Hand-over note after the customer visit.

The customer makes small geared actuators and wants its first complete product to sell under its own name: a small servo humanoid robot, a toy that walks, turns round, boxes, squats and lifts both arms above its head. It plays stored moves, answers to voice or a phone, and talks back. They plan 30,000 a year.

What they ask for:
- 17 driven joints; that number goes on the box.
- No more than 400 mm high, 200 mm wide and 120 mm deep when standing, and 1.1 kg with its battery.
- A jab swings the forearm through 90° in half a second. Each fist carries a 30 g prop hung on a thin cord.
- 30 minutes of mixed play on a charge, on smooth floors and tables, indoors and dry.
- It will topple from standing onto hard floors and must get up undamaged. Children will hold a limb against its drive, so every joint must stand its own stall torque. The head must take a 20 N push backward.
- 7.4 V supply, charged by the 8.4 V, 2 A adapter they already buy, which has a 3.5 x 1.35 mm barrel plug. A USB-C socket for data. The battery must comply with IEC 62133-2.

Cost aim: 120 US dollars ex works, battery included. They expect about half of that to go into the drives.

Two limits on their side. The toolroom can take on at most 50 new forming tools for this product, cutting dies included and circuit boards not counted. The final assembly line has screwdrivers and hand presses but no soldering, so anything that needs solder must be finished before it gets there.

The designer's answer:

**Where the seventeen joints go**

One joint turns the neck, three move each arm (shoulder pitch, shoulder roll, elbow) and five move each leg (hip roll, hip pitch, knee, ankle pitch, ankle roll). Hips that also turn about the vertical would need two more joints, and taking those from the arms would cost the boxing or the raised arms. So the robot turns by sliding its feet, and the soles get slick PET pads.

**What a joint must hold**

I size at the mass limit: 1.1 kg weighs 10.8 N. The worst pose is a squat on one leg with the thigh level. The weight then acts 57 mm from the knee: 10.8 x 0.057 = 0.62 N m. Standing on one leg loads the hip roll. About 0.66 kg acts 17 mm inboard of the axis and the lifted leg, 0.22 kg, about 45 mm: 0.11 + 0.10 = 0.21 N m. I want 0.62 N m for moments and 0.21 N m for longer.

**One drive for every joint**

Strong leg drives and small arm drives would suit the loads better. But a drive takes ten forming tools: three case pieces, six gears and a clutch ring. The robot with one drive needs 45 tools; a second drive makes 55, and the limit is 50. So all 17 are the same, 510,000 a year.

Half of 120 dollars over 17 drives is about 3.50 dollars each. That rules out coreless motors and cut gears. I take a brushed N20 motor, 14,000 rpm and 2.9 mN m at stall, and form the gears to shape. Four spur stages give 327.5:1. Three equal stages would need 6.9:1 each; with nine teeth at module 0.4 the last wheel would be 25 mm across, and the case is 20 wide.

Torque at stall is 0.0029 x 327.5 x 0.66 = 0.63 N m, a third of which I rate as continuous. Speed without load is 14,000 x 6 / 327.5 = 256°/s. The first gear is moulded acetal, for quiet. The others are metal injection moulded steel, and the last pair is case-hardened.

**A clutch for falls**

A fall drives the gears backward. The third gear therefore contains a sprung ring whose lobes slip between 0.9 and 1.3 N m at the joint. Stall on a full battery is 0.63 x 8.4 / 7.4 = 0.72 N m, so it doesn't slip in use. At 1.3 N m the output gear's teeth carry 1.3 / 0.0074 = 176 N.

**Holding most joints on both sides**

The output shaft runs in two ball bearings 12 mm apart. If a limb hung on the shaft alone, a sideways push of 10.8 N at the sole would put 1.2 N m on the knee, or 100 N on a bearing. A PC-ABS yoke with two cheeks spreads that over the top bearing and a post on the far side, 24 mm apart: 50 N. The far cheek turns on an acetal idler, which is cheaper than a third bearing. One yoke serves 12 joints.

Neck and shoulder pitch have no room for a second cheek. Their hubs are die-cast zinc, clamped against the bearing's inner ring. A 20 N push at the crown, 45 mm above the neck bearing, gives 0.9 N m and about 120 MPa at the 4.3 mm root of the shaft's spline, which has a 2 mm thread inside.

**Stacking the limbs**

Roll servos could stand upright, tail toward the next joint, which takes at least 48 mm between axes. Lying level in a bracket they need 33. Upright, the hips and ankles together would make the robot 379 mm high, within the limit but with its upper body 30 mm higher, so they lie level. Across the arms, 92 mm of torso and two 42 mm yokes make 176.

A 9° sway over 179 mm between ankle and hip roll moves the hips 28 mm sideways. The inner edge of each foot is only 3 mm from the middle, so the weight is well over one sole before the other lifts.

**Aluminium between the servos**

The brackets are 5052-H32 sheet, 1.21 mm thick, stamped and anodised. Moulded PC-ABS would be lighter. But I estimate 100 MPa at stall in the thigh link's front arm, about twice what PC-ABS bears. One cross bracket serves hips, ankles and shoulders, six in all.

The pelvis is a tall U from the hips to the torso frame. I estimate 125 N of shear in a forward fall. Four open strips, 7.8 mm wide and free over 42 mm, would see 31 x 21 / 1.9 = 343 MPa, and the metal yields at about 193. So flanges from the front and rear strips lap at each side and are screwed together, which makes the U a box.

**Shells, feet and battery**

At 30,000 a year the shells are moulded in PC-ABS, mostly 1.5 mm thick. The visor is tinted polycarbonate.

Two cells in series make a bought 2 Ah pack, 52 x 21 x 35 mm, with protection board and thermistor. In the waist it would take the room of the sockets, the power button and the leg leads, so it lies in the back. Its 21 mm side lies fore and aft: the robot is then 106.5 mm deep from toe to back, and with the 35 mm side that way it would be 120.5. A flat shield in front, and a foam pad on a polycarbonate bed behind, keep screws and ribs off the cells.

**Leads through moving joints**

Separate leads to each leg servo would bring 15 or more cores through the hip. As a ribbon on edge that is 9 mm, and there are 4.2 mm between servo and cheek. A five-core bus from servo to servo is 3 mm. It winds round the idler like a clock spring. Five stalled motors on a full battery draw 5 x 0.65 x 8.4 / 7.4 = 3.7 A, under the leg's 4 A fuse.

Each servo has one socket open to the outside and one pigtail, so no case is opened for wiring. Speaker, microphone and button arrive with leads attached, and the final line only threads leads and pushes plugs home.

**Order of assembly and service**

Servos are built upside down, gear by gear on standing pins. Legs go on while the frame is bare, so their leads lie in plain sight. Then come sides, top cover, the waist's back, the back shell with pack, main board and the waist's front; then head and arms. The pack is plugged in last and the chest closes the body. Two screws from behind release the chest and expose every plug on the main board.

**Check against the brief**

- Joints: 17, met.
- Size: 349 x 176 x 106.5 mm of 400 x 200 x 120, met.
- Mass: 0.94 kg by design. Adding up the pieces gives nearer 0.99; either meets 1.1, to be weighed.
- Jab: 90° at about 245°/s takes 0.37 s plus run-up; to be tested.
- Walking, squatting, boxing: a squat on two legs needs about 0.31 N m a knee, over the continuous rating but half the stall torque, so it suffices for moments on paper; to be tested. On one leg it needs almost stall torque, so it can't be relied on to rise. Shoulder roll reaches 160°, so raised arms are met.
- Turning: depends on floor friction; to be tested.
- Prop: 30 g held out 125 mm from the shoulder adds 0.04 N m. The arm is lighter than a 0.22 kg leg and centred within 70 mm, so it adds at most 0.15: less than the continuous 0.21 N m in all, met. Thumb and fingers join in a closed ring at the front of the fist, so a cord tied through it stays on with the arms raised.
- Play time: about 3 A from 2 Ah gives 40 minutes; an estimate, to be tested.
- Voice, phone and speech: parts provided, to be tested.
- Head push: 120 MPa against a yield of about 600, met in the shaft; hub, bearings and shells to be tested.
- Stall, falls and getting up: to be tested. The thigh link reaches an estimated 190 MPa when a clutch slips at 1.3 N m, almost yield, so its front arm must be widened or the clutch's upper limit lowered. The pelvis should fold at about 210 N.
- Supply and sockets: provided. The charger's pin layout must be checked against its data sheet before boards are ordered.
- IEC 62133-2: certificate due from the pack's supplier.
- Tools: 45 of 50, met only if one die both cuts and bends each of the seven brackets. Separate bending dies would make 52, so the toolroom must settle this first. No soldering on the final line: met.
- Cost: not costed; to be added up from suppliers' quotes before tools are ordered. The single drive, brushed motor, formed gears and plain idlers serve it.

Still open: hip roll works at or a little over its continuous rating on one leg, so its motor's heating in mixed play must be worked out before release.

What I accept: an error of 0.02 mm on the clutch lobes moves the slip torque by about 13%, so every clutch is slipped once before it is fitted. There are no brakes, so the robot goes limp when switched off. It has no balance sensor, so a nudge in mid-step can fell it.

design.py (build123d, millimetres) builds the pieces and their assembly, and ends with product, the parts list, where each made piece names the folder of its shop programs. Its other words: bodies: what moves as one, the first standing still; joins: how the copies of a body hold; joints: a tree, each at 0 in the pose drawn; couples: gears, screws, belts and cables; cables: drawn only; order: each copy with the way it comes from, and how far; show: about six seconds of the product at work; yearly: how many are made in a year; spec: the ratings, loads, sizes and flows of such a product; drives: what moves each axis; tools: tool points with their payload; balances: it walks, flies, swims or balances. Part 1 of 3:

FILE: design.py
"""X is the robot's left, y its back, z up."""
import math
from collections import defaultdict, namedtuple
from functools import cache

from build123d import *


WALL = 1.5  # of the shells
DRAFT = 0.7  # degrees
SHUT_OFF = 3  # degrees, of an edge along which a mould's halves slide shut
PLAY = 0.1

# Servo: x from the output axis to the tail, z along the output, z = 0 midway between the cheeks of its yoke
NOSE, TAIL, SERVO_HALF, SERVO_R = 9, 27, 10, 2
COVER_BACK, COVER_FACE, TOP_FACE, TOP_BACK = -14.5, -10.8, 12.2, 14.2  # the faces are the floors of the corner notches
CASE_MID = (COVER_FACE + TOP_FACE) / 2
STEP_X = 6.5  # the top is raised from here to the tail
NOTCH, RIM = 4.3, 0.85
SIDE_PORT_X, PORT_W = 15, 3.4
SCREW_IN = 2
NOSE_SCREW, TAIL_SCREW, SCREW_Y = SCREW_IN - NOSE, TAIL - SCREW_IN, SERVO_HALF - SCREW_IN
CORNERS = [(x, s * SCREW_Y) for x in (NOSE_SCREW, TAIL_SCREW) for s in (1, -1)]
CASE_WALL, CASE_SPLIT, DECK_LOW, DECK_TOP, CEILING, COVER_FLOOR = 1.05, -9.6, 3, 4.4, 10.8, -13.7
CASE_SCREW, CASE_HOLE, CASE_PILOT, CASE_SCREW_L, EAR_SCREW_L = 1.6, 1.7, 1.3, 20, 5
CASE_LIP = 0.85  # centres the top on the middle
CASE_FILLET, ROOM_R, ROOT_R = 0.5, 0.7, 0.3  # inside the case: along floors, up the corners, at the roots of bosses
COVER_STEP_X, TAIL_PORT_Y = 7.6, -3.2  # room for the socket's plug; way out for the pigtail
POST_D, POST_END = 4.2, -14.7  # the idler's pivot
CORE = 0.6  # of a bus lead, AWG 28 in FEP; where they don't move, its five cores lie in a bunch three wide and two high
GRIP_WIDE, GRIP_HIGH, GRIP_POST = 3 * CORE - 0.05, 1.05, 1  # gaps that pinch the bunch across its width or its height
GRIP_X, GRIP_Y = (-1.2, -2.4), 4.8  # the window's waist holds the lead behind its plug
SPRING_R, SPRING_Z, SPRING_START, SPRING_EXIT = 5.1, -13.2, 215, 34  # the lead's clock spring: inner radius, level, first angle, angle of its way out
SPRING_SPARE = 15  # degrees more, in the springs that a hand can wind far past the range
CASE_HEAD = (3, 0.6)  # low, so that the spring passes over it
PIGTAIL_GRIP = Vector(12, -5.6)

# Gear train, from the motor to the output: module, pinion teeth, wheel teeth, profile shift
Stage = namedtuple("Stage", "module pinion wheel shift")
STAGES = [Stage(0.25, 8, 29, 0.4), Stage(0.25, 10, 43, 0.4), Stage(0.3, 9, 46, 0.4), Stage(0.4, 9, 37, 0.4)]
RATIO = math.prod(s.wheel / s.pinion for s in STAGES)
CENTRES = [s.module * (s.pinion + s.wheel) / 2 for s in STAGES]
BACKLASH, PINION_ADDENDUM, DEDENDUM, MOTOR_DEDENDUM = 0.025, 0.9, 1.25, 1.15  # off each tooth; the others in modules
LEVELS = [(4.9, 6.4), (7.5, 10), (4.6, 7.1), (7.5, 10)]  # of the four wheels
MAIN_ANGLE, SECOND_ANGLE, FIRST_ANGLE, MOTOR_ANGLE = -9, -5, 48, 190  # each axis seen from the one it drives
MAIN_PIN = Vector(CENTRES[3], 0).rotate(Axis.Z, MAIN_ANGLE)
SECOND_PIN = MAIN_PIN + Vector(CENTRES[2], 0).rotate(Axis.Z, SECOND_ANGLE)
FIRST_PIN = SECOND_PIN + Vector(CENTRES[1], 0).rotate(Axis.Z, FIRST_ANGLE)
MOTOR_AT = FIRST_PIN + Vector(CENTRES[0], 0).rotate(Axis.Z, MOTOR_ANGLE)
MAIN_PIN_D, MAIN_PIN_L, SECOND_PIN_D, SECOND_PIN_L, PIN_TOP = 1.5, 12, 1, 10, 13.2  # the first and the second gear have the same pin
RUNNING, SLIDING, IDLING, PRESS, GLUED, KNURL = 0.05, 0.01, 0.2, 0.04, 0.03, 0.02  # on diameters
END_FLOAT, LEAD_IN, BORE_LEAD_IN = 0.15, 0.3, 0.2
GEAR_FOOT, GEAR_TOP, CLUTCH_WELL = DECK_TOP + 0.05, 10.2, 3.2  # thrust faces
PIN_BOSS = GEAR_TOP + END_FLOAT - 0.05
PIN_FLOOR, PIN_FLOOR_T = PIN_TOP - MAIN_PIN_L - PLAY, 0.9  # the main pin is shut in between two blind seats
PINION_Z, PINION_L, PINION_BORE = 4.6, 2.1, 1
CLUTCH_R, CLUTCH_DEEP, CLUTCH_RECESSES, LOBE_HALF, LOBE_RISE, LOBE_FLANK = 5.35, 1.9, 20, 0.35, 0.11, 32
CLUTCH_HUB, CLUTCH_ARM, CLUTCH_SPOKE, CLUTCH_FILLET, CLUTCH_SLOT, CLUTCH_PRELOAD = 2.9, (0.72, 0.42), 0.7, 0.7, 0.8, 0.04  # an arm's thickness at its root and its tip
CLUTCH_SHAFT, CLUTCH_FLATS, CLUTCH_FOOT, CLUTCH_GATE = 3.6, 2.8, 3, (0, -2.15)
MOTOR_D, MOTOR_FLATS, MOTOR_L, MOTOR_NOSE, MOTOR_BOSS, MOTOR_TAG_X, MOTOR_TAG_L = 12, 10, 15, 4, (4.5, 1.2), 4.2, 1.5  # N20 can
MOTOR_REAR = DECK_LOW - MOTOR_L
MOTOR_RPM, MOTOR_STALL, EFFICIENCY = 14000, 0.0029, 0.66
TOP_BEARING, LOW_BEARING, LOW_SEAT = (5, 8, 2), (3, 7, 3), -2.3  # MF85 and 683ZZ: bore, outside, width
TOP_SEAT, LOW_SHOULDER = TOP_FACE - TOP_BEARING[2], LOW_SEAT + LOW_BEARING[2] + PLAY  # the case shuts without loading the balls
SPLINE_TEETH, SPLINE_D, SPLINE_ROOT, SPLINE_END = 20, 4.8, 4.3, 14.8  # micro servo spline, 20 teeth on 4.8
SHAFT_END, MAGNET_BORE, MAGNET_D, MAGNET_H, HORN_THREAD = -5.6, 2, 6, 2, 5.6
MAGNET_SEAT = SHAFT_END + MAGNET_H  # the shoulder that the magnet is glued against, 0.5 clear of the bearing's boss
SERVO_BOARD_Z, SERVO_BOARD_T, SERVO_BOARD_X, SERVO_BOARD_HALF, LEDGES = -9.2, 0.8, (-7.7, 10.6), 8.8, (-3.8, 9.4)
SERVO_PLUG, SOCKET, PLUG_PITCH = Vector(5.4, 4.4), (-2.5, 2, 3.9), 1.2  # Pico-EZmate, five poles: x from, to, half width
PAD_X, MOTOR_PADS, PIGTAIL_Y, PIGTAIL_PITCH = 9.3, (2.8, 6.4), -3.6, 1.5

# Yoke: its back is at -x, its cheeks at +-z
YOKE_BACK, YOKE_HALF, YOKE_GAP, YOKE_EDGE, BRIDGE, BRIDGE_FLOOR = 20, 10, 15, 0.8, 4.7, 2.5
CHEEK_OUT, CHEEK_BULGE, OVAL_FLOOR = 20.3, 21, 17.2
CHEEK_ROWS = [(16.8, 0), (18.2, 0.7), (19.4, 2.1), (20.3, 4), (21.1, 6.6)]  # z, inset
OVAL_R, OVAL_L, BOSS_D, SCREW_WELL = 5.5, 8, 9.6, 8
HORN_SEAT, IDLER_WELL = 18, 6.2
PATTERN, PEG_D = 4.5, 1.5  # two screws and two pegs on a square
LEAD_SLOT, LINER, LINER_H = (7, 2.2), 1, 1.4  # the slot passes a plug; its liner keeps the lead off the bracket's cut edge
BRIDGE_PLATE, BRIDGE_OVAL, BRIDGE_RIBS = 0.5, (5.2, 12.8, 3), (-7.6, -10.1, -12.6)  # z from which the bridge is flat; z from, to and width of its hole; z of the ribs
PINCH_X, PINCH_T = -14.5, 1.2  # a pair of jaws on each cheek holds the lead's moving end, whichever way round the yoke is fitted
TIGHT = 0.08  # of a horn in its yoke or foot, across
YOKE_SCREWS = [(PATTERN, PATTERN), (-PATTERN, -PATTERN)]  # y, z
YOKE_PEGS = [(PATTERN, -PATTERN), (-PATTERN, PATTERN)]
M2, CLEAR, PILOT, HEAD_WELL, SCREW_BOSS, SUNK_HEAD = 2, 2.3, 1.6, 4.6, 4.6, 4.5  # 2 mm screws

# Aluminium brackets
SHEET = BEND_R = 1.21
SETBACK, CORNER_GAP, EAR_GAP = SHEET + BEND_R, 0.3, 0.05
COLLAR = 0.9  # drawn round each tapped hole
EAR_OUT = (TOP_FACE - COVER_FACE) / 2 + EAR_GAP + SHEET  # half the width over the ears
CROSS_RISE, UPPER_ARM_L, WRIST_L = 13, 23, 7.7

# Axes of the left side
SHOULDER = Vector(67, 2.7, 295)
ELBOW = SHOULDER + Vector(0, -CASE_MID, -(TAIL + UPPER_ARM_L + YOKE_BACK))
HIP_ROLL = Vector(17, -2, 202)
CROSS_X = (TAIL - NOSE) / 2
HIP_PITCH = HIP_ROLL + Vector(CROSS_X, -CASE_MID, -(CROSS_RISE + YOKE_BACK))
KNEE = Vector(HIP_PITCH.X, 0, 112)
ANKLE_PITCH = Vector(KNEE.X - CASE_MID, 0, 56)
ANKLE_ROLL = ANKLE_PITCH + Vector(-CROSS_X, CASE_MID, -(CROSS_RISE + YOKE_BACK))
KNEE_LEAN, ANKLE_LEAN = 30, 20
PITCH_SERVO_X = 25
NECK_SWING, SHOULDER_SWING, OVERRUN = 90, 115, 5  # no limb ends these swings, so stops do, that many degrees further on

# Torso and waist: z from the torso's underside
TORSO_Z, TORSO_HALF, TORSO_TOP, TORSO_FRONT, TORSO_REAR, SIDE_IN = 256, 40, 51.3, -31, 27, 24
CHEST_Y, CHEST_EDGE, DEPTH = -47.5, 2.5, 99
BACK_Y = CHEST_Y + DEPTH
ARM_Z = SHOULDER.Z - TORSO_Z
POD_X, POD_Y, POD_HALF, POD_HOLES, POD_FRONT_X, POD_FRONT_HOLES = 46, (-28, 16.5), 14, (-12, -8, 8, 12), 41.2, (7, -7, -11)
HUB_D, HUB_T = 20, 4.6
SIDE_SLOT, SIDE_SCREWS, FRONT_HOLE, SIDE_GROOVES = (18, 16.5), [(-6, 17), (8, 17)], (32, 4.5), (14.3, 16.5, 18.7)
SIDE_WINDOW_X = 35.5  # where the opening behind the back ends
CHEST_RIM = [(28, 0, 3), (35.5, 13, 35), (37.5, 42, 16), (28, 51.5, 3)]  # x, z, radius
CHEST_FACE = [(24.5, 0.3, 3), (30.5, 13, 35), (32.3, 43, 12), (25, 50.5, 3)]
CHEST_SIDE = [(-34.5, -1, 0), (-46, 15, 45), (CHEST_Y - 0.2, 43.2, 8), (-30, 52.5, 0)]  # y, z, radius
BACK_ROWS = [(32.5, 39, -1.2, 52.9), (38, 38.3, -0.4, 52.2), (43, 37.2, 1.2, 50.7), (47, 35.6, 3.7, 48), (50, 33, 7.5, 43.8), (BACK_Y, 29, 12, 39)]  # y, half width, z from, to
CROWN, COVER_HALF, NECK_HOLE = 53.4, 35.5, 28
WAIST_ROWS = [(-33.8, 25.8, -21.7, 18.5), (-21, 28, -24, 20), (-0.1, 31.5, -27.8, 26.8)]  # z, half width, front, back
WAIST_SEAM, WAIST_WALL, WAIST_SCREW, WAIST_GROOVE, WAIST_SILL = -10, 1.8, (17.5, -21.5), -10.5, (20, -27.4)  # the sill's y and z
RIM_LANDS, RIM_STEP = (1.3, 0.9), 0.6  # what the bevels leave of the waist's upper rim at the seam, in front and behind; how far from a rim they begin
BELLY = [(7.5, -32, 1.5), (11.8, -16.7, 2), (22, -7.6, 2), (22, -2.5, 1)]
DECK_Z = ARM_Z - CROSS_RISE  # the frame's top
FRAME_FRONT, FRAME_REAR, FRAME_HALF, LEG_HALF, PELVIS_HALF = -18, 16.4, TORSO_HALF - WALL, 21, 24
RIB_Z, LAP_Z, LAP, LAP_SCREWS = (-18, 8), (-15.5, -3), 7, (-12.3, -6.2)  # the pelvis's flanges: where they are bent, where they lap and by how much
PELVIS_Z = HIP_ROLL.Z + YOKE_BACK - TORSO_Z
LEG_SCREW, CHEST_SCREW, BACK_SCREW, SHIELD_SCREW = (17.5, 18.5), (30.3, 19), (31, 10), (30, 33)  # x, z
MAIN_BOARD, MAIN_BOARD_Z, STANDOFF_X, STANDOFF_Z, STANDOFF_L = (54, 36, 1.6), 25.5, 24, (19.5, 10.5), 15
MAIN_BOARD_Y = FRAME_FRONT - STANDOFF_L
CHEST_STANDOFF_L, CHEST_STUD = 50, 6  # from the frame's rear flange to the chest
CHEST_BOSS = FRAME_REAR - SHEET - CHEST_STANDOFF_L
PORT_BOARD, PORT_BOARD_Y, PORT_BOARD_HOLES, SPACER_L = (25, 30, 1.6), 2.3, [(-5, 0), (5, 0)], 4
JACK_X, JACK_RISE, USB_X, USB_RISE, USB_SHELL, PORT_WALL = -6.5, 2.8, 5.5, 1.6, (8.94, 3.26), 0.8
PACK, PACK_Z, SHIELD_Y = (52, 21, 35), 26, 18.4  # two 103450 cells
FOAM, BED = (44, 2.1, 28), (51.6, 34.6, 1)  # the pack lies between the flat shield and a foam pad on a flat bed
PACK_Y = SHIELD_FACE = SHIELD_Y + WALL
BED_Y = PACK_Y + PACK[1] + FOAM[1] + BED[2]  # its rear face
SPEAKER_D, MIC_X, MIC_D, FITTINGS_Z = 28, 21.5, 6, 25.5
BUTTON_AT, BUTTON_D, BUTTON_HEAD, BUTTON_L, BUTTON_TABS = Vector(0, 18.5, -10), 12, 14, 18, 2.5  # 12 mm panel button; its nut's seat stands proud of the port's wall
BUTTON_FLATS = 11  # they keep it from turning with its nut

# Head: z from the seam under the helmet
HEAD_Z, HEAD_TOP = 332, 17
HELMET_ROWS = [(0, -29.7, 12.3, 21.4, 27), (4.5, -27, 13, 20.7, 26.1), (9.5, -22, 14, 19.1, 24.2), (13, -16, 13.8, 17.8, 22.3),
               (15.3, -7.5, 12.8, 16.4, 20.4), (16.5, -0.5, 9.5, 12.3, 17.6), (HEAD_TOP, 4.5, 5, 6.5, 13.5)]  # z, front, half width of the face, half width, back
JAW_ROWS = [(0, 0, -27.7, 12, 20.8, 26.8), (-11.3, 0.17, -22.7, 10.4, 19.5, 24.9), (-19, 0.085, -20.6, 9.2, 17, 21), (-22, 0, -18.5, 8, 12.5, 13.5)]  # z, slope, then as above
JAW_Z = JAW_ROWS[-1][0]
VISOR_EDGE = [(-1.8, 1), (-4, -11), (-17.5, -14), (-18.2, -19.4), (-35, -19.4), (-35, 1)]  # y, z
CHIN = [(6.3, -16.8, 1), (9.6, -10, 0), (11, -10, 0), (9, -19.2, 1)]
NECK_D, NECK_SCREWS, NECK_LEAD_Y, HELMET_SCREW_Z, HELMET_TAB_Y = 26, [(8, 0), (-8, 0)], 8, -3.5, 21
LIGHT_BOARD, LIGHT_BOARD_AT, LIGHT_BOARD_HOLE = (21, 11, 1), Vector(0, -9.5, -13), 7.4

# Foot: x from its own middle
FOOT_X, FOOT_HALF, TOE, HEEL, SOLE_TOP, PAD_T, FOOT_TOP = 33.5, 30.5, -55, 44, 5, 0.8, 22
FOOT_ROWS = [(SOLE_TOP, -FOOT_HALF, FOOT_HALF, TOE, HEEL), (9, -30.2, 30.2, -54.2, 43.2), (12.3, -29.6, 28.8, -50, 39.5), (16, -28.4, 24.7, -40, 32.5),
             (19, -26.5, 19, -28, 25), (21, -21, 14.3, -17, 18), (FOOT_TOP, -9, 11, -8, 9)]  # z, x from, to, y from, to
FOOT_WELL, WELL_SILL, LUG_R, LUG_OUT, PLUG_D = (-26.9, 12.8), 13.5, 8.5, 19.5, 10
PLUG_SPLINE = (16, 9, 7.7)  # teeth, tip and root diameter between an ankle hub and its lug
SOLE_SCREWS = [(s * 14, y) for s in (1, -1) for y in (-35, 26)]

# Fist: from the middle of the wrist bracket's underside
FINGERS = [(0.5, -24.3), (-10, -24.3, 1.5), (-12.7, -13.3, 1), (-4.8, -8.6, 1), (-3.2, -11.2, 1), (-8.3, -14.3, 1), (-7, -19.8, 1), (0.5, -19.8)]  # x, z
THUMB = [(0.5, -3.5), (-9.7, -8.3, 1), (-9.5, -12.6, 1), (0.5, -9)]
HAND = [(9.5, -0.1, 2), (12.6, -19, 20), (12.3, -25, 4)]  # y, z
PALM_X, HAND_X, KNUCKLE_Y, FINGER_W, WRIST_SCREWS = 1.8, 8.8, -6.5, 5.2, [(-1.5, 3.9), (-1.5, -3.9)]


# ---------------------------------------------------------------- sketches and features

def point(a, b, level, axis):
    return Vector(*{"z": (a, b, level), "x": (level, a, b), "y": (a, level, b)}[axis])


def box(a0, a1, b0, b1, r=0):
    return [(a0, b0, r), (a1, b0, r), (a1, b1, r), (a0, b1, r)]


def slot(a, b, grow=0):
    return box(-a / 2 - grow, a / 2 + grow, -b / 2 - grow, b / 2 + grow, min(a, b) / 2 + grow - 0.01)


def both(half):
    """The corners of an outline that is symmetric in its first coordinate."""
    return [*half, *((-a, *rest) for a, *rest in reversed(half))]


def lengthwise(side):
    """The corners of an outline that is symmetric in its second coordinate."""
    return [*side, *((x, -y, r) for x, y, r in reversed(side))]


def bends_of(corners):
    """For each corner: its place, its radius, the ways in and out, and the angle that the outline turns by."""
    spots = [Vector(*c[:2]) for c in corners]
    for k, (spot, corner) in enumerate(zip(spots, corners)):
        into, out = (spot - spots[k - 1]).normalized(), (spots[(k + 1) % len(spots)] - spot).normalized()
        yield spot, corner[2] if len(corner) > 2 else 0, into, out, math.atan2(into.cross(out).Z, into.dot(out))


def inset(corners, by):
    bends = list(bends_of(corners))
    hand = math.copysign(1, sum(b[4] for b in bends))
    moved = []
    for spot, r, into, out, turn in bends:
        spot += Vector(0, 0, hand).cross(into + out) * (by / (1 + into.dot(out)))
        moved.append((spot.X, spot.Y, r and max(r - by * math.copysign(1, turn * hand), 0.2)))
    return moved


def outline(corners, level=0, axis="z"):
    """A sketch through corners (a, b, radius), square to an axis."""
    arcs = []
    for spot, r, into, out, turn in bends_of(corners):
        run, sag = r * math.tan(abs(turn) / 2), r / math.cos(turn / 2) - r
        spots = [spot - into * run, spot + (out - into).normalized() * sag, spot + out * run] if r else [spot]
        arcs.append([point(p.X, p.Y, level, axis) for p in spots])
    edges = []
    for arc, following in zip(arcs, arcs[1:] + arcs[:1]):
        if len(arc) == 3:
            edges.append(Edge.make_three_point_arc(*arc))
        if (following[0] - arc[-1]).length > 1e-6:
            edges.append(Edge.make_line(arc[-1], following[0]))
    return Face(Wire(edges))


def skin(sketches, ruled=False):
    return Solid.make_loft([s.outer_wire() for s in sketches], ruled)


def prism(corners, start, end, draft=0, axis="z"):
    """An outline at start, drawn along an axis to end, where draft has made it smaller."""
    if not draft:
        return Solid.extrude(outline(corners, start, axis), point(0, 0, end - start, axis))
    return skin([outline(corners, start, axis), outline(inset(corners, abs(end - start) * math.tan(math.radians(draft))), end, axis)], ruled=True)


def post(d, start, end, draft=0, axis="z"):
    """The same for a circle; 45 degrees of draft make a lead-in."""
    plane, high = Plane(point(0, 0, start, axis), z_dir=point(0, 0, end - start, axis)), abs(end - start)
    return Solid.make_cone(d / 2, d / 2 - high * math.tan(math.radians(draft)), high, plane) if draft else Solid.make_cylinder(d / 2, high, plane)


def hollow(corners, mouth, floor):
    """A drafted room along z, with a fillet round its floor."""
    room = prism(corners, mouth, floor, DRAFT)
    return room.fillet(CASE_FILLET, room.faces().sort_by(Axis.Z)[-1 if floor > mouth else 0].edges())


def boss(d, root, end, r=ROOT_R):
    """A drafted post along z, with a fillet at its root."""
    sunk, tip = root - math.copysign(r, end - root), d / 2 - abs(end - root) * math.tan(math.radians(DRAFT))
    return Solid.revolve(outline([(0, sunk), (d / 2 + r, sunk), (d / 2 + r, root), (d / 2, root, r), (tip, end), (0, end)], 0, "y"), 360, Axis.Z)


class Prism(BasePartObject):
    def __init__(self, *sizes, mode=Mode.ADD, **more):
        super().__init__(prism(*sizes, **more), mode=mode)


class Post(BasePartObject):
    def __init__(self, *sizes, mode=Mode.ADD, **more):
        super().__init__(post(*sizes, **more), mode=mode)


CUT, KEEP = Mode.SUBTRACT, Mode.INTERSECT


def pilot_hole(start, end, axis="z"):
    """Cored for a 2 mm thread-forming screw."""
    return Post(PILOT + 0.06, start, end, 0.55, axis, mode=CUT)


def lead_in(d, mouth, way, deep=LEAD_IN):
    """The chamfer of a bore that runs from its mouth along z, up (way 1) or down."""
    return Post(d + 2 * deep, mouth, mouth + way * deep, 45, mode=CUT)


def pair(x, z):
    return [(x, 0, z), (-x, 0, z)]


def polar(r, angle):
    return Vector(r * math.cos(angle), r * math.sin(angle))


def wedge(toward, half, r):
    """The corners of a triangle that opens from the origin, by half to each side of a way (degrees)."""
    return [(0, 0), *(tuple(polar(r, math.radians(toward + s * half)))[:2] for s in (-1, 1))]


def teeth(module, count, shift, dedendum=DEDENDUM):
    """An involute gear of 20 degrees, with a tooth on +x."""
    pitch, alpha = module * count / 2, math.radians(20)
    base, root, tip = pitch * math.cos(alpha), pitch + module * (shift - dedendum), pitch + module * (shift + (PINION_ADDENDUM if shift > 0 else 1))
    involute = lambda angle: math.tan(angle) - angle
    half = lambda r: (module * (math.pi / 2 + 2 * shift * math.tan(alpha)) - BACKLASH) / (2 * pitch) + involute(alpha) - involute(math.acos(min(base / r, 1)))
    flank = [max(base, root), (max(base, root) + 1.5 * tip) / 2.5, tip]
    edges = []
    for k in range(count):
        at, step = 2 * math.pi * k / count, 2 * math.pi / count
        rise, fall = [polar(r, at - half(r)) for r in flank], [polar(r, at + half(r)) for r in reversed(flank)]
        gap = [fall[-1], *([polar(root, at + half(root)), polar(root, at + step - half(root))] if root < base else []), polar(flank[0], at + step - half(flank[0]))]
        edges += [Edge.make_three_point_arc(*rise), Edge.make_line(rise[-1], fall[0]), Edge.make_three_point_arc(*fall), *map(Edge.make_line, gap, gap[1:])]
    return Face(Wire(edges))


def pinion(stage, level, dedendum=DEDENDUM):
    return Pos(0, 0, level) * teeth(stage.module, stage.pinion, stage.shift, dedendum)


def wheel(stage, level):
    return Pos(0, 0, level) * teeth(stage.module, stage.wheel, -stage.shift)


def spline(count=SPLINE_TEETH, tip=SPLINE_D, root=SPLINE_ROOT, play=0):
    return [tuple(polar((root if k % 2 else tip) / 2 + play, k * math.pi / count))[:2] for k in range(2 * count)]


def flatted(d, flats, start, end, axis="z"):
    return (post(d, start, end, axis=axis) & prism(box(-d, d, -flats / 2, flats / 2), start, end, axis=axis)).solid()


# A sheet piece is a panel with flanges, in outside sizes. A flange leaves its panel toward "way" (degrees), has its outer
# corner "at" that far from the panel's origin, is bent over "span", and has a panel of its own: x along the bend, y from that corner.
Panel = namedtuple("Panel", "corners holes taps windows flanges", defaults=((), (), (), ()))
Flange = namedtuple("Flange", "way at span panel angle", defaults=(90,))


def setback(angle):
    return SETBACK * math.tan(math.radians(angle) / 2)


def panels(panel, plane=Plane.XY):
    """Each panel of a sheet piece, with the plane of its outer face."""
    yield panel, plane
    for flange in panel.flanges:
        yield from panels(flange.panel, Plane(plane.location * Rot(0, 0, flange.way - 90) * Pos(0, flange.at, 0) * Rot(flange.angle, 0, 0)))


def folded(base):
    with BuildPart() as piece:
        for panel, plane in panels(base):
            with BuildSketch(plane):
                add(outline(panel.corners))
                for window in panel.windows:
                    add(outline(window), mode=CUT)
                for x, y, d in [*panel.holes, *((x, y, M2) for x, y in panel.taps)]:
                    with Locations((x, y)):
                        Circle(d / 2, mode=CUT)
            extrude(amount=SHEET)
            if panel.taps:
                with BuildSketch(plane.offset(SHEET)):
                    with Locations(*panel.taps):
                        Circle((M2 + SHEET) / 2)
                        Circle(M2 / 2, mode=CUT)
                extrude(amount=COLLAR)
            for flange in panel.flanges:
                edge = plane.location * Rot(0, 0, flange.way - 90) * Pos(0, flange.at - setback(flange.angle), 0)
                revolve(edge * outline(box(*flange.span, 0, SHEET), 0, "y"), Axis((0, 0, SETBACK), (1, 0, 0)).located(edge), flange.angle)
    return piece.part


# ---------------------------------------------------------------- servo

CASE = box(-NOSE, TAIL, -SERVO_HALF, SERVO_HALF, SERVO_R)
COVER = inset(CASE, (DECK_TOP - CASE_SPLIT) * math.tan(math.radians(DRAFT)))


def case_room(r=ROOM_R):
    """A rectangle whose corners are filled by the screws' posts, which meet its sides with a radius."""
    x0, x1, half = CASE_WALL - NOSE, TAIL - CASE_WALL, SERVO_HALF - CASE_WALL
    post_x0, post_x1, post_y = NOSE_SCREW + SERVO_R, TAIL_SCREW - SERVO_R, SCREW_Y - SERVO_R
    return lengthwise([(x0, post_y, r), (post_x0, post_y, SERVO_R), (post_x0, half, r), (post_x1, half, r), (post_x1, post_y, SERVO_R), (x1, post_y, r)])


CASE_ROOM = case_room()


def raised(step):
    """The raised part of a cover leaves room for the hub, and for the brackets' ears and rims."""
    return lengthwise([(step, SERVO_HALF - RIM, 1.5), (TAIL - NOTCH, SERVO_HALF - RIM, 0), (TAIL - NOTCH, SERVO_HALF - NOTCH, 2.2), (TAIL - 0.3, SERVO_HALF - NOTCH, 0)])


def raised_room(step, wall):
    """Inside the raised part, with every corner round."""
    return [(x, y, 2.7 if r > SERVO_R else ROOM_R) for x, y, r in inset(raised(step), wall)]


TOP_RAISED, COVER_RAISED = raised(STEP_X), raised(COVER_STEP_X)
PINS = [(MAIN_PIN, MAIN_PIN_D), (SECOND_PIN, SECOND_PIN_D), (FIRST_PIN, SECOND_PIN_D)]


def make_servo_top():
    roof = TOP_BACK - 1
    with BuildPart() as top:
        Prism(CASE, DECK_TOP, TOP_FACE, DRAFT)
        Prism(TOP_RAISED, TOP_FACE, TOP_BACK, DRAFT)
        add(hollow(CASE_ROOM, DECK_TOP, CEILING), mode=CUT)
        add(hollow(raised_room(STEP_X, 1), CEILING - CASE_FILLET, roof), mode=CUT)
        Post(TOP_BEARING[1] - PRESS, CEILING, TOP_FACE, mode=CUT)
        lead_in(TOP_BEARING[1], CEILING, 1)
        for at, d in PINS:  # each pin stands on the floor of its boss, in a drop of retaining compound
            with Locations(at):
                add(boss(d + 2.4, roof, PIN_BOSS))
                Post(d + GLUED, PIN_BOSS, PIN_TOP, mode=CUT)
                lead_in(d + GLUED, PIN_BOSS, 1)
        with Locations(*CORNERS):
            Post(CASE_PILOT, DECK_TOP, TOP_FACE, mode=CUT)
            lead_in(CASE_PILOT, DECK_TOP, 1)
    return top.part


def make_servo_middle():
    inner, rib_end, bearing_top = SERVO_HALF - CASE_WALL, -4, LOW_SEAT + LOW_BEARING[2]
    with BuildPart() as lip:  # broken where the wheels come near the wall
        Prism(inset(CASE_ROOM, RUNNING / 2), DECK_TOP, DECK_TOP + CASE_LIP, 2)
        Prism(inset(case_room(0), CASE_LIP + 0.05), DECK_TOP, DECK_TOP + CASE_LIP, -2, mode=CUT)
        for gap in (box(MAIN_PIN.X - 5, MAIN_PIN.X + 5, -SERVO_HALF, 0), box(FIRST_PIN.X - 2, TAIL, FIRST_PIN.Y - 4, SERVO_HALF)):
            Prism(gap, DECK_TOP, DECK_TOP + CASE_LIP, mode=CUT)
    with BuildPart() as middle:
        Prism(CASE, DECK_TOP, CASE_SPLIT, DRAFT)
        add(hollow(CASE_ROOM, CASE_SPLIT, DECK_LOW), mode=CUT)
        add(lip.part)
        add(boss(LOW_BEARING[1] + 2.4, DECK_LOW, LOW_SEAT - 0.8, CASE_FILLET))
        Post(LOW_BEARING[1] - PRESS, LOW_SEAT, bearing_top + LEAD_IN, mode=CUT)
        Post(LOW_BEARING[1] - PRESS + 2 * LEAD_IN, bearing_top + LEAD_IN, DECK_TOP, -DRAFT, mode=CUT)
        lead_in(LOW_BEARING[1] - PRESS, bearing_top + LEAD_IN, -1)
        Post(LOW_BEARING[1] - 1, LOW_SEAT - 1, LOW_SEAT, mode=CUT)
        with Locations(MAIN_PIN):
            Post(CLUTCH_FOOT + 2, DECK_LOW, PIN_FLOOR - PIN_FLOOR_T, DRAFT)
            Post(CLUTCH_FOOT + 0.4, CLUTCH_WELL, DECK_TOP, -3, mode=CUT)
        for (at, d), face in zip(PINS, (CLUTCH_WELL, DECK_TOP, DECK_TOP)):  # the pins stand still, so these seats are snug
            with Locations(at):
                Post(d + SLIDING, PIN_FLOOR, face, mode=CUT)
                lead_in(d + SLIDING, face, -1, 0.2)
        with Locations(MOTOR_AT):
            Post(MOTOR_NOSE + RUNNING, DECK_LOW, DECK_TOP, mode=CUT)
            lead_in(MOTOR_NOSE + RUNNING, DECK_LOW, 1, 0.2)
        for s in (1, -1):
            for x in (MOTOR_AT.X - 2.2, MOTOR_AT.X + 2.2):  # ribs on the motor's flats
                Prism(box(x - 0.5, x + 0.5, MOTOR_AT.Y + s * (MOTOR_FLATS / 2 + 0.02), s * (inner + 0.3)), DECK_LOW, rib_end, DRAFT)
            for x in LEDGES:  # the board lies on these
                Prism(box(x - 0.6, x + 0.6, s * (inner - 1), s * (inner + 0.3)), DECK_LOW, SERVO_BOARD_Z + SERVO_BOARD_T, DRAFT)
            Prism(box(LEDGES[1], SERVO_BOARD_X[1] + 1.2, s * (inner - 1), s * (inner + 0.3)), DECK_LOW, SERVO_BOARD_Z + SERVO_BOARD_T, DRAFT)
            Prism(box(SERVO_BOARD_X[1] + PLAY, SERVO_BOARD_X[1] + 1.05, s * (inner - 0.85), s * (inner + 0.3)), SERVO_BOARD_Z + SERVO_BOARD_T, SERVO_BOARD_Z)
        with Locations(MOTOR_AT):
            Prism(box(-3.6, 3.6, -MOTOR_FLATS / 2 - 0.8, MOTOR_FLATS / 2 + 0.8), rib_end, rib_end + 0.8, 45, mode=CUT)
        with Locations(*CORNERS):
            Post(CASE_HOLE + 0.25, CASE_SPLIT, DECK_TOP, 0.55, mode=CUT)
    return middle.part


def cover_ports():
    """Notches for the pigtail, in both sides and in the tail."""
    return [*(prism(box(SIDE_PORT_X - PORT_W / 2, SIDE_PORT_X + PORT_W / 2, s * (SERVO_HALF - 2.5), s * (SERVO_HALF + 1)), CASE_SPLIT, -12.5, 3) for s in (1, -1)),
            prism(box(TAIL - 2, TAIL + 1, TAIL_PORT_Y - 1.5, TAIL_PORT_Y + 1.5), CASE_SPLIT, COVER_FACE - 0.3, 3)]


def socket_window():
    """The socket stands flush in it, open to the outside; its narrow end leads the cores past the post. The idler lies over the plug and keeps it in."""
    x0, x1, y0, y1 = SERVO_PLUG.X + SOCKET[0] - 0.15, SERVO_PLUG.X + SOCKET[1] + 0.15, SERVO_PLUG.Y - SOCKET[2] - 0.15, SERVO_PLUG.Y + SOCKET[2] + 0.15
    outer, inner = ([(x, GRIP_Y + s * GRIP_WIDE / 2) for x in GRIP_X[::s]] for s in (1, -1))
    return [(x0, y0), (x1, y0, ROOT_R), (x1, y1, ROOT_R), (x0, y1), (x0 - 1, y1 - 1), *outer, (-5, 4.8, 2), (-6.8, 1.4, 0.5), (-4.5, 0.6, 0.5), (-3.7, 2.9, 2), *inner, (0.8, 3.4, 1), (x0 - 0.5, 1.7)]


def make_servo_cover():
    wall, grip_top = SERVO_HALF - RIM - 0.9, CASE_SPLIT - 0.2
    with BuildPart() as cover:
        Prism(COVER, CASE_SPLIT, COVER_FACE, DRAFT)
        Prism(COVER_RAISED, COVER_FACE, COVER_BACK, DRAFT)
        add(hollow(raised_room(COVER_STEP_X, 0.9), CASE_SPLIT, COVER_FLOOR), mode=CUT)
        Post(POST_D, COVER_FACE, POST_END)
        Post(PILOT, CASE_SPLIT, POST_END, mode=CUT)
        chamfer(cover.edges().group_by(Axis.Z)[0].sort_by(SortBy.LENGTH)[-1], 0.3)
        Prism(socket_window(), CASE_SPLIT, COVER_FACE, mode=CUT)
        for s in (1, -1):
            for x in LEDGES:  # these press the board onto its ledges
                Prism(box(x - 0.6, x + 0.6, s * wall, s * (SERVO_HALF - CASE_WALL - 0.05)), CASE_SPLIT, SERVO_BOARD_Z)
            with Locations(MOTOR_AT):  # stops behind the motor, beside its tags
                Prism(box(-1.2, 1.2, s * 3.8, s * 4.7), COVER_FLOOR, MOTOR_REAR - 0.2)
        x, y = PIGTAIL_GRIP.X, PIGTAIL_GRIP.Y
        for y0, y1 in ((y + GRIP_WIDE / 2, y + GRIP_WIDE / 2 + GRIP_POST), (y - GRIP_WIDE / 2, -wall - 0.3), (wall - GRIP_HIGH - GRIP_POST, wall - GRIP_HIGH)):  # these pinch the pigtail, either way round the motor
            Prism(box(x - 0.7, x + 0.3, y0, y1), COVER_FLOOR, grip_top, DRAFT)
        add(cover_ports(), mode=CUT)
        with Locations(*CORNERS):
            Post(CASE_HOLE, CASE_SPLIT, COVER_FACE, mode=CUT)
    return cover.part


def make_motor_pinion(blank=False):
    with BuildPart() as gear:
        extrude(pinion(STAGES[0], 0, MOTOR_DEDENDUM), PINION_L, dir=(0, 0, 1))
        if not blank:
            Post(PINION_BORE, 0, PINION_L, mode=CUT)
    return gear.part


def pin_bore(d, top):
    """A gear's bore, with its lead-in. It is drilled through the gate, so no scar is left on a thrust face."""
    Post(d, CLUTCH_WELL, top, mode=CUT)
    lead_in(d, top, -1, BORE_LEAD_IN)


def make_first_gear(blank=False):
    low, high = LEVELS[0]
    with BuildPart() as gear:
        extrude(wheel(STAGES[0], low), high - low, dir=(0, 0, 1))
        extrude(pinion(STAGES[1], high), GEAR_TOP - high, dir=(0, 0, 1))
        Post(3, low, GEAR_FOOT)
        if not blank:
            pin_bore(SECOND_PIN_D + RUNNING, GEAR_TOP)
    return gear.part


def make_second_gear(blank=False):
    low, high = LEVELS[1]
    with BuildPart() as gear:
        extrude(wheel(STAGES[1], low), high - low, dir=(0, 0, 1))
        extrude(pinion(STAGES[2], LEVELS[2][0]), low - LEVELS[2][0], dir=(0, 0, 1))
        Post(2.1, LEVELS[2][0], GEAR_FOOT)
        Post(3, high, GEAR_TOP)
        if not blank:
            pin_bore(SECOND_PIN_D + RUNNING, GEAR_TOP)
    return gear.part


CLUTCH_FLOOR = LEVELS[2][1] - CLUTCH_DEEP


def lobe(rise):
    """A tooth of the clutch, on +x, that reaches so far beyond the pocket's wall."""
    return outline(lengthwise([(CLUTCH_R + by, LOBE_HALF - by / math.tan(math.radians(LOBE_FLANK)), 0) for by in (rise, -0.3)]))


def make_clutch_wheel(blank=False):
    low, high = LEVELS[2]
    with BuildPart() as gear:
        extrude(wheel(STAGES[2], low), high - low, dir=(0, 0, 1))
        Post(CLUTCH_FOOT, low, CLUTCH_WELL + 0.05)
        with BuildSketch(Plane.XY.offset(CLUTCH_FLOOR)):
            Circle(CLUTCH_R)
            with PolarLocations(0, CLUTCH_RECESSES, 180 / CLUTCH_RECESSES):
                add(lobe(LOBE_RISE + 0.06))
        extrude(amount=CLUTCH_DEEP, mode=CUT)
        lead_in(2 * CLUTCH_R, high, -1)
        if not blank:
            pin_bore(MAIN_PIN_D + RUNNING, CLUTCH_FLOOR)
    return gear.part


# Four tapered arms on two spokes spring inward by 0.15, at 730 MPa. Greased, they let their lobes go at 255 N mm, which is 1.05 N m on the output;
# the stalled motor gives them 192 N mm on a full pack. Each clutch is slipped once before it is built in, and must hold 0.9 to 1.3 N m
def make_clutch_ring():
    outside, half_pitch, (root, tip), top = CLUTCH_R - RUNNING, 180 / CLUTCH_RECESSES, CLUTCH_ARM, LEVELS[2][1] - 0.05
    with BuildPart() as ring:
        with BuildSketch(Plane.XY.offset(CLUTCH_FLOOR)) as spring:
            Circle(outside)
            Ellipse(outside - tip, outside - root, mode=CUT)
            for start in (half_pitch, -half_pitch):
                with PolarLocations(CLUTCH_PRELOAD, 2, start):
                    add(lobe(LOBE_RISE))
            Rectangle(3 * CLUTCH_R, CLUTCH_SLOT, mode=CUT)
            Circle(CLUTCH_HUB)
            Rectangle(CLUTCH_SPOKE, 2 * outside - root)
            fillet(spring.vertices().filter_by(lambda v: abs(abs(v.X) - CLUTCH_SPOKE / 2) < 0.01 and abs(v.Y) > CLUTCH_HUB / 2), CLUTCH_FILLET)
        extrude(amount=top - CLUTCH_FLOOR)
        add(flatted(CLUTCH_SHAFT + RUNNING, CLUTCH_FLATS + RUNNING, *LEVELS[2]), mode=CUT)
        with Locations(CLUTCH_GATE):  # sinks the gate's scar
            Post(1.1, top, top - 0.35, 10, mode=CUT)
    return ring.part


def make_clutch_pinion(blank=False):
    high, top = LEVELS[2][1], LEVELS[3][1] + 0.05
    with BuildPart() as gear:
        add(flatted(CLUTCH_SHAFT, CLUTCH_FLATS, CLUTCH_FLOOR, high))
        chamfer(gear.edges().group_by(Axis.Z)[0], 0.2)
        extrude(pinion(STAGES[3], high), top - high, dir=(0, 0, 1))
        Post(2.8, top, GEAR_TOP)
        if not blank:
            pin_bore(MAIN_PIN_D + RUNNING, GEAR_TOP)
    return gear.part


def make_output_gear(stock=0):
    """With stock, the blank before its journals are ground and its thread is cut. Both journals slide in their bearings (g5)."""
    (low, high), taper = LEVELS[3], 15
    upper, lower, stub = (bore - SLIDING + 2 * stock for bore in (TOP_BEARING[0], LOW_BEARING[0], MAGNET_BORE))
    nose = TOP_FACE - (upper - SPLINE_D - 0.02) / 2 / math.tan(math.radians(taper))
    with BuildPart() as gear:
        extrude(wheel(STAGES[3], low), high - low, dir=(0, 0, 1))
        Post(TOP_BEARING[0] + 0.8, high, TOP_SEAT)
        Post(upper, high, nose)
        Post(upper, nose, TOP_FACE, taper)
        Prism(spline(), TOP_FACE, SPLINE_END)
        Post(LOW_BEARING[0] + 0.7, low, LOW_SHOULDER, DRAFT)
        for d, start, end in ((lower, LOW_SHOULDER, MAGNET_SEAT), (stub, MAGNET_SEAT, SHAFT_END)):
            Post(d, start, end, DRAFT * bool(stock))
            chamfer(gear.edges().group_by(Axis.Z)[0], BORE_LEAD_IN + stock)
        if not stock:
            Post(PILOT, SPLINE_END, SPLINE_END - HORN_THREAD - 1, mode=CUT)
            Post(M2, SPLINE_END, SPLINE_END - HORN_THREAD, mode=CUT)
    return gear.part


def servo_board_outline():
    (x0, x1), half, x, y = SERVO_BOARD_X, SERVO_BOARD_HALF, NOSE_SCREW + SERVO_R + 0.2, SCREW_Y - SERVO_R - 0.2
    return lengthwise([(x0, y, CASE_FILLET), (x, y, 2), (x, half, CASE_FILLET), (x1, half, 0)])


def make_servo_board():
    with BuildPart() as board:
        extrude(outline(servo_board_outline()), SERVO_BOARD_T, dir=(0, 0, 1))
    return board.part


# ---------------------------------------------------------------- yokes and hubs

def oval(grow=0, short=0):
    r = OVAL_R + grow
    return box(short - OVAL_L - r, r, -r, r, r - 0.01)


def bridge_holes():
    """The lead's slot in the middle, and the oval in the flat half, which a shoulder's lead passes."""
    z0, z1, wide = BRIDGE_OVAL
    return [prism(slot(*LEAD_SLOT[::-1]), -YOKE_BACK - LINER_H, BRIDGE - YOKE_BACK, -DRAFT, "x"), Pos(0, 0, (z0 + z1) / 2) * prism(slot(wide, z1 - z0), -YOKE_BACK, BRIDGE - YOKE_BACK, -DRAFT, "x")]

def make_yoke():
    tip = YOKE_HALF - (YOKE_BACK + YOKE_HALF) * math.tan(math.radians(DRAFT))
    plan = lambda by: lengthwise([(0.6 * by - YOKE_BACK, YOKE_HALF - by, YOKE_EDGE + 0.35 * by), (YOKE_HALF - by, tip - by, tip - by - 0.1)])
    front = [(-YOKE_BACK - 1, CHEEK_BULGE, 0), (-13, CHEEK_BULGE, 10), (-9.5, CHEEK_OUT, 10), (YOKE_HALF + 1, CHEEK_OUT, 0)]
    inside, floor, rail = BRIDGE - YOKE_BACK, BRIDGE_FLOOR - YOKE_BACK, YOKE_HALF - 1.7
    with BuildPart() as yoke:
        Prism(plan(0), -CHEEK_ROWS[0][0], CHEEK_ROWS[0][0])
        for s in (1, -1):
            loft([outline(plan(by), s * z) for z, by in CHEEK_ROWS])
        Prism(lengthwise(front), -YOKE_HALF - 1, YOKE_HALF + 1, axis="y", mode=KEEP)
        Prism(box(-YOKE_HALF - 1, YOKE_HALF + 1, -YOKE_GAP, YOKE_GAP), inside, YOKE_HALF + 1, -0.55, "x", mode=CUT)
        Prism(box(-rail, rail, -YOKE_GAP, BRIDGE_PLATE), inside, floor, axis="x", mode=CUT)
        with Locations(*((0, 0, z) for z in BRIDGE_RIBS)):
            Prism(box(-rail, rail, -0.5, 0.5), floor, inside, axis="x")
        for s in (1, -1):
            Prism(box(-GRIP_HIGH / 2 - PINCH_T, GRIP_HIGH / 2 + PINCH_T, s * BRIDGE_OVAL[1], s * (YOKE_GAP + 1)), floor, PINCH_X, DRAFT, "x")
        Prism(box(-GRIP_HIGH / 2, GRIP_HIGH / 2, -YOKE_GAP, YOKE_GAP), floor, PINCH_X, -0.55, "x", mode=CUT)  # pinches the lead
        Prism(slot(*LEAD_SLOT[::-1], LINER), -YOKE_BACK, -YOKE_BACK - LINER_H, axis="x")
        add(bridge_holes(), mode=CUT)
        with Locations(*((0, y, z) for y, z in YOKE_SCREWS)):
            Post(CLEAR, -YOKE_BACK, floor, axis="x", mode=CUT)
            Post(HEAD_WELL, floor, inside, axis="x", mode=CUT)
        for s in (1, -1):  # nicks in one shoulder
            Prism(box(-18.3, -16.3, s * 7.2, s * (YOKE_HALF + 1)), -17.8, -CHEEK_BULGE, mode=CUT)
        with Locations(*((0, y, z) for y, z in YOKE_PEGS)):
            Post(PEG_D, -YOKE_BACK, -YOKE_BACK - 1, 5, "x")
        for s in (1, -1):
            Prism(oval(), s * OVAL_FLOOR, s * (CHEEK_BULGE + 1), -DRAFT, mode=CUT)
            Post(BOSS_D, s * YOKE_GAP, s * OVAL_FLOOR, mode=CUT)
            Post(BOSS_D + 0.6, s * OVAL_FLOOR, s * (OVAL_FLOOR - 0.3), 45, mode=CUT)
    return yoke.part


def horn_bore(end, well):
    """The spline's socket, a press fit, the screw's hole and the well for its head."""
    return [prism(spline(play=-PRESS / 2), TOP_FACE, SPLINE_END), post(SPLINE_D + 0.6, TOP_FACE + 0.2, TOP_FACE + 0.7, 45), post(CLEAR, SPLINE_END, HORN_SEAT), post(well, HORN_SEAT, end, -1)]


def idler_bore(end):
    """The bore runs on the post; the screw's flange keeps the idler on it."""
    return [post(POST_D + IDLING, -COVER_FACE, -POST_END), post(POST_D + IDLING + 0.6, 0.2 - COVER_FACE, 0.5 - COVER_FACE, 45), post(IDLER_WELL, -POST_END - IDLING, end, -DRAFT)]


def make_oval_hub(idler):
    with BuildPart() as hub:
        # The screw draws the horn's tapered flanks tight, so they carry the torque without play; the tail stands clear
        Prism(oval((-RUNNING if idler else TIGHT) / 2, short=0.2), OVAL_FLOOR, CHEEK_OUT, -DRAFT)
        chamfer(hub.edges().group_by(Axis.Z)[-1], 0.3)
        Post(BOSS_D + (-0.15 if idler else PRESS), OVAL_FLOOR, YOKE_GAP)  # sits in the cheek's bore
        Post(BOSS_D - 0.15, YOKE_GAP, 0.2 + (-COVER_FACE if idler else TOP_FACE), 1)
        chamfer(hub.edges().group_by(Axis.Z)[0], 0.6 if idler else LEAD_IN)  # the idler's finds its way through the lead's turns
        add(idler_bore(CHEEK_OUT) if idler else horn_bore(CHEEK_OUT, SCREW_WELL), mode=CUT)
    return hub.part


def make_horn():
    return make_oval_hub(idler=False)


def make_idler():
    return make_oval_hub(idler=True)


def make_round_hub(idler):
    with BuildPart() as hub:
        Post(PLUG_D - 0.2, OVAL_FLOOR, LUG_OUT)
        chamfer(hub.edges().group_by(Axis.Z)[-1], 0.3)
        Prism(spline(*PLUG_SPLINE, play=-RUNNING if idler else TIGHT / 2), OVAL_FLOOR, YOKE_GAP)
        add(post(PLUG_D, YOKE_GAP, YOKE_GAP + 0.6).cut(post(PLUG_SPLINE[2] + 0.2, YOKE_GAP, YOKE_GAP + 0.6, -45)), mode=CUT)  # lead-in
        Post(PLUG_SPLINE[2] - 0.2, YOKE_GAP, 0.2 + (-COVER_FACE if idler else TOP_FACE), 1)
        add(idler_bore(LUG_OUT) if idler else horn_bore(LUG_OUT, IDLER_WELL), mode=CUT)
    return hub.part


def make_ankle_horn():
    return make_round_hub(idler=False)


def make_ankle_idler():
    return make_round_hub(idler=True)


HUB_FACE = SHOULDER.X - YOKE_BACK - PITCH_SERVO_X
HUB_LEAD, HUB_NOSE, CAST_WALL, CAST_DRAFT = 7.4, 6.1, 1.4, 4
SLEEVE, SLEEVE_WALL, SLEEVE_L = (3.1, 2.5), 0.4, 4  # on a lead where it passes a zinc hub, squeezed oval in the slot
TRACK_D, TRACK_RIM, SHOULDER_LUG, SHOULDER_LUG_D = 16.8, 1.5, 40, 15.6  # the side's stop runs behind the hub's rim, up to a lug round the lead: its half angle and its inside
STOP_PLAY, STOP_GAP, STOP_ROOT_R = 0.4, 0.3, 12.1  # of that stop: off the track, off the rim, and its reach under the pod's wall
NECK_LUG, NECK_LUG_T = (4.4, 8), 2.8  # from where to where a lug of the neck hub meets the step of its servo's top, and its thickness


def clamping_stem(top):
    """The stem of a hub that has no idler opposite: the screw draws its nose down on the bearing's inner ring, which takes the tilt off the spline."""
    return [post(BOSS_D - 1.4, top, TOP_FACE + 0.6, CAST_DRAFT / 2), post(HUB_NOSE, TOP_FACE, TOP_FACE + 0.6, -45)]


def clamping_bore(end):
    return [prism(spline(play=-SLIDING), TOP_FACE, SPLINE_END + PLAY), post(SPLINE_D + 0.3, TOP_FACE, TOP_FACE + 0.4, 45),
            post(CLEAR, HORN_SEAT, SPLINE_END, -CAST_DRAFT), post(HEAD_WELL, HORN_SEAT, end, -CAST_DRAFT)]


def hub_pockets():
    """For the yoke's liner, and for the lead."""
    return [prism(slot(*LEAD_SLOT[::-1], LINER + 0.25), HUB_FACE, HUB_FACE - LINER_H - PLAY, CAST_DRAFT),
            Pos(0, -HUB_LEAD) * prism(slot(*LEAD_SLOT, 2 * PLAY), HUB_FACE, HUB_FACE - HUB_T, CAST_DRAFT)]


def make_shoulder_hub(blank=False):  # x is the yoke's y, and y its z
    under, web, rim = HUB_FACE - HUB_T, HUB_FACE - LINER_H - CAST_WALL, HUB_FACE - TRACK_RIM
    with BuildPart() as lug:
        Post(HUB_D, HUB_FACE, under, CAST_DRAFT / 2)
        Prism(wedge(-90, SHOULDER_LUG, HUB_D), rim, under, CAST_DRAFT / 2, mode=KEEP)
        Post(SHOULDER_LUG_D, web, under, -CAST_DRAFT, mode=CUT)
    with BuildPart() as hub:
        Post(HUB_D, HUB_FACE, web, CAST_DRAFT / 2)
        add(clamping_stem(web))
        with Locations(*YOKE_SCREWS):
            Post(SCREW_BOSS, web, under, CAST_DRAFT)
        add(post(HUB_D + 1, rim, under).cut(post(TRACK_D, rim, under, CAST_DRAFT / 2)), mode=CUT)
        add(lug.part)
        add([*clamping_bore(HUB_FACE), *hub_pockets()], mode=CUT)
        if not blank:
            with Locations(*YOKE_PEGS):
                Post(PILOT, under, HUB_FACE, mode=CUT)
            with Locations(*YOKE_SCREWS):
                Post(M2, under, HUB_FACE, mode=CUT)
    return hub.part


NECK_SERVO_Z = TORSO_Z + DECK_Z - COVER_FACE
NECK_FACE = HEAD_Z + JAW_Z - NECK_SERVO_Z
NECK_BOSS_TOP, NECK_UNDER = NECK_FACE + 2.5, NECK_FACE - CAST_WALL


def make_neck_hub(blank=False):
    with BuildPart() as hub:
        Post(NECK_D, NECK_FACE, TOP_BACK + 0.5, CAST_DRAFT)
        Post(NECK_D - 2 * CAST_WALL, TOP_BACK + 0.5, NECK_UNDER, 2 * CAST_DRAFT, mode=CUT)
        add(clamping_stem(NECK_UNDER))
        for s in (1, -1):  # the stops, one on each side of the lead
            with Locations(Rot(0, 0, s * (NECK_SWING + OVERRUN))):
                Prism(box(*(s * x for x in NECK_LUG), -STEP_X, NECK_LUG_T - STEP_X, 0.4), NECK_UNDER, TOP_FACE + STOP_PLAY, CAST_DRAFT / 2)
        Post(7, NECK_FACE, HORN_SEAT, CAST_DRAFT)  # pilot for the jaw
        add(clamping_bore(HORN_SEAT + 1), mode=CUT)
        with Locations(*NECK_SCREWS):
            Post(SCREW_BOSS, NECK_FACE, NECK_BOSS_TOP, CAST_DRAFT)
            if not blank:
                Post(M2, NECK_UNDER, NECK_BOSS_TOP, mode=CUT)
        with Locations((0, NECK_LEAD_Y)):
            Prism(slot(5.6, 2.6), NECK_UNDER, NECK_FACE, CAST_DRAFT, mode=CUT)
    return hub.part


# ---------------------------------------------------------------- aluminium brackets

EAR = 2 * SCREW_IN
WEB_HALF = EAR_OUT - SETBACK


def yoke_holes(along_x=True):
    """The holes of a web that a yoke's back is screwed to, with the yoke's axis along the web's x or y."""
    screws, pegs = (YOKE_SCREWS, YOKE_PEGS) if along_x else (YOKE_PEGS, YOKE_SCREWS)
    return dict(taps=screws, holes=[(x, y, PILOT) for x, y in pegs], windows=[slot(*LEAD_SLOT[::1 if along_x else -1], LINER + PLAY)])


def eared(half, high):
    """A flange with an ear at each end, for two corner screws of a servo that lies high above the web."""
    side = [(half, SETBACK), (half, high + EAR, SERVO_R), (half - EAR, high + EAR, SERVO_R), (half - EAR, high - 0.2, 0.6)]
    return Panel(both(side), [(s * (half - SCREW_IN), high + SCREW_IN, CASE_HOLE) for s in (1, -1)])


def cross_bracket():
    """Holds a servo that lies on its side; x along the servo."""
    half, high, step = (NOSE + TAIL) / 2, CROSS_RISE - SERVO_HALF, STEP_X - CROSS_X - 0.3
    rim, ears = high + RIM - 0.2, eared(half, high)
    scallop = [(x - CROSS_X, high + EAR - deep, r) for x, deep, r in ((4.3, 0, 0.6), (1.8, 1.5, 3), (-1.8, 1.5, 3), (-4.3, 0, 0.6))]  # clears the lead's clock spring, behind the cheek
    corners = [*ears.corners[:3], (half - EAR, rim, 0.6), (step, rim, 1.8), (step, high + EAR, 1), *scallop, *ears.corners[-2:]]
    flanges = [Flange(90 * s, EAR_OUT, (-half, half), Panel([(s * x, *rest) for x, *rest in corners], ears.holes)) for s in (1, -1)]
    return Panel(box(-half, half, -WEB_HALF, WEB_HALF), **yoke_holes(), flanges=flanges)


def tail_box(length, **holes):
    """An open box on a servo's tail; x across the servo, y along its output."""
    half, side = SERVO_HALF - SETBACK, EAR_OUT - SHEET - CORNER_GAP
    ears, wall = eared(SERVO_HALF, length), Panel(box(-side, side, SETBACK, length - 0.2))
    return Panel(box(-half, half, -WEB_HALF, WEB_HALF), **holes, flanges=[*(Flange(way, SERVO_HALF, (-WEB_HALF, WEB_HALF), wall) for way in (0, 180)),
                                                                          *(Flange(way, EAR_OUT, (-half, half), ears) for way in (90, 270))])


def upper_arm_link():
    return tail_box(UPPER_ARM_L, **yoke_holes())


def wrist_bracket():
    return tail_box(WRIST_L, holes=[(y, x, CLEAR) for x, y in WRIST_SCREWS])


def leaning(angle, up=1):
    return Vector(0, -math.sin(math.radians(angle)), up * math.cos(math.radians(angle)))


def on_servo(axis, way, u, v):
    """A place on a leg servo's face: u toward its tail, v toward the front."""
    return axis + way * u + Vector(1, 0, 0).cross(way) * (v if way.Z > 0 else -v)


def tail_ears(axis, way, v):
    """The outline round a leg servo's two tail corners, from side v to the other."""
    low, edge, inner = TAIL - EAR, v * SERVO_HALF, v * (SERVO_HALF - EAR)
    return [(on_servo(axis, way, u, w), r) for u, w, r in (
        (low, edge, SERVO_R), (low, inner, SERVO_R), (TAIL + 0.2, inner, 0.6), (TAIL + 0.2, -inner, 0.6), (low, -inner, SERVO_R), (low, -edge, SERVO_R))]


def side_plates(plane, span, spots, holes):
    """The two flanges of a leg link whose base lies in plane, from an outline in the leg's side view."""
    local = lambda s, p: (-s * plane.to_local_coords(p).Y, plane.to_local_coords(p).Z)
    return [Flange(90 - 90 * s, EAR_OUT, sorted(-s * y for y in span), Panel([(*local(s, p), r) for p, r in spots], [(*local(s, p), CASE_HOLE) for p in holes])) for s in (1, -1)]


DOWN = Vector(0, 0, -1)
THIGH = Plane((HIP_PITCH.X + CASE_MID, HIP_PITCH.Y + SERVO_HALF, HIP_PITCH.Z - TAIL - 0.3), x_dir=(1, 0, 0), z_dir=(0, -1, 0))
SHIN = Plane(KNEE + leaning(KNEE_LEAN, -1) * YOKE_BACK, x_dir=(1, 0, 0), z_dir=leaning(KNEE_LEAN, -1))
THIGH_L, THIGH_DEEP, THIGH_LIP, SHIN_FRONT = 17.5, 21.3, 4.2, 9.7
THIGH_ROOT, THIGH_ROOT_R = 2.2, 7  # the arm to the knee servo's front screw widens to a round root beside the lip: its depth under the shelf, and its radius


def thigh_link():
    """Joins the hip and knee servos tail to tail: a back wall, two side plates, and a shelf between the servos."""
    knee, shelf = leaning(KNEE_LEAN), 9
    at = lambda y, z: THIGH.from_local_coords((0, y, z))
    spots = [(at(-THIGH_L, SETBACK), 0), (at(-1, SETBACK), 0), (at(-1, 0), 0), *tail_ears(HIP_PITCH, DOWN, -1), (at(-THIGH_ROOT, 2 * SERVO_HALF), THIGH_ROOT_R),
             (on_servo(KNEE, knee, TAIL + 2.4, SERVO_HALF), 1), *tail_ears(KNEE, knee, 1)[:-1], (on_servo(KNEE, knee, TAIL - EAR, -SERVO_HALF - 0.2), 0),
             (on_servo(KNEE, knee, 10, -SERVO_HALF - 0.2), 0)]
    holes = [on_servo(axis, way, TAIL_SCREW, s * SCREW_Y) for axis, way in ((HIP_PITCH, DOWN), (KNEE, knee)) for s in (1, -1)]
    lip = Flange(90, THIGH_DEEP, (-shelf, shelf), Panel(box(-shelf, shelf, SETBACK, THIGH_LIP)))
    top = Panel(box(-shelf, shelf, SETBACK, THIGH_DEEP - SETBACK), flanges=[lip])
    return Panel(box(-WEB_HALF, WEB_HALF, -THIGH_L, -SETBACK), flanges=[Flange(90, 0, (-shelf, shelf), top), *side_plates(THIGH, (-THIGH_L, -SETBACK), spots, holes)])
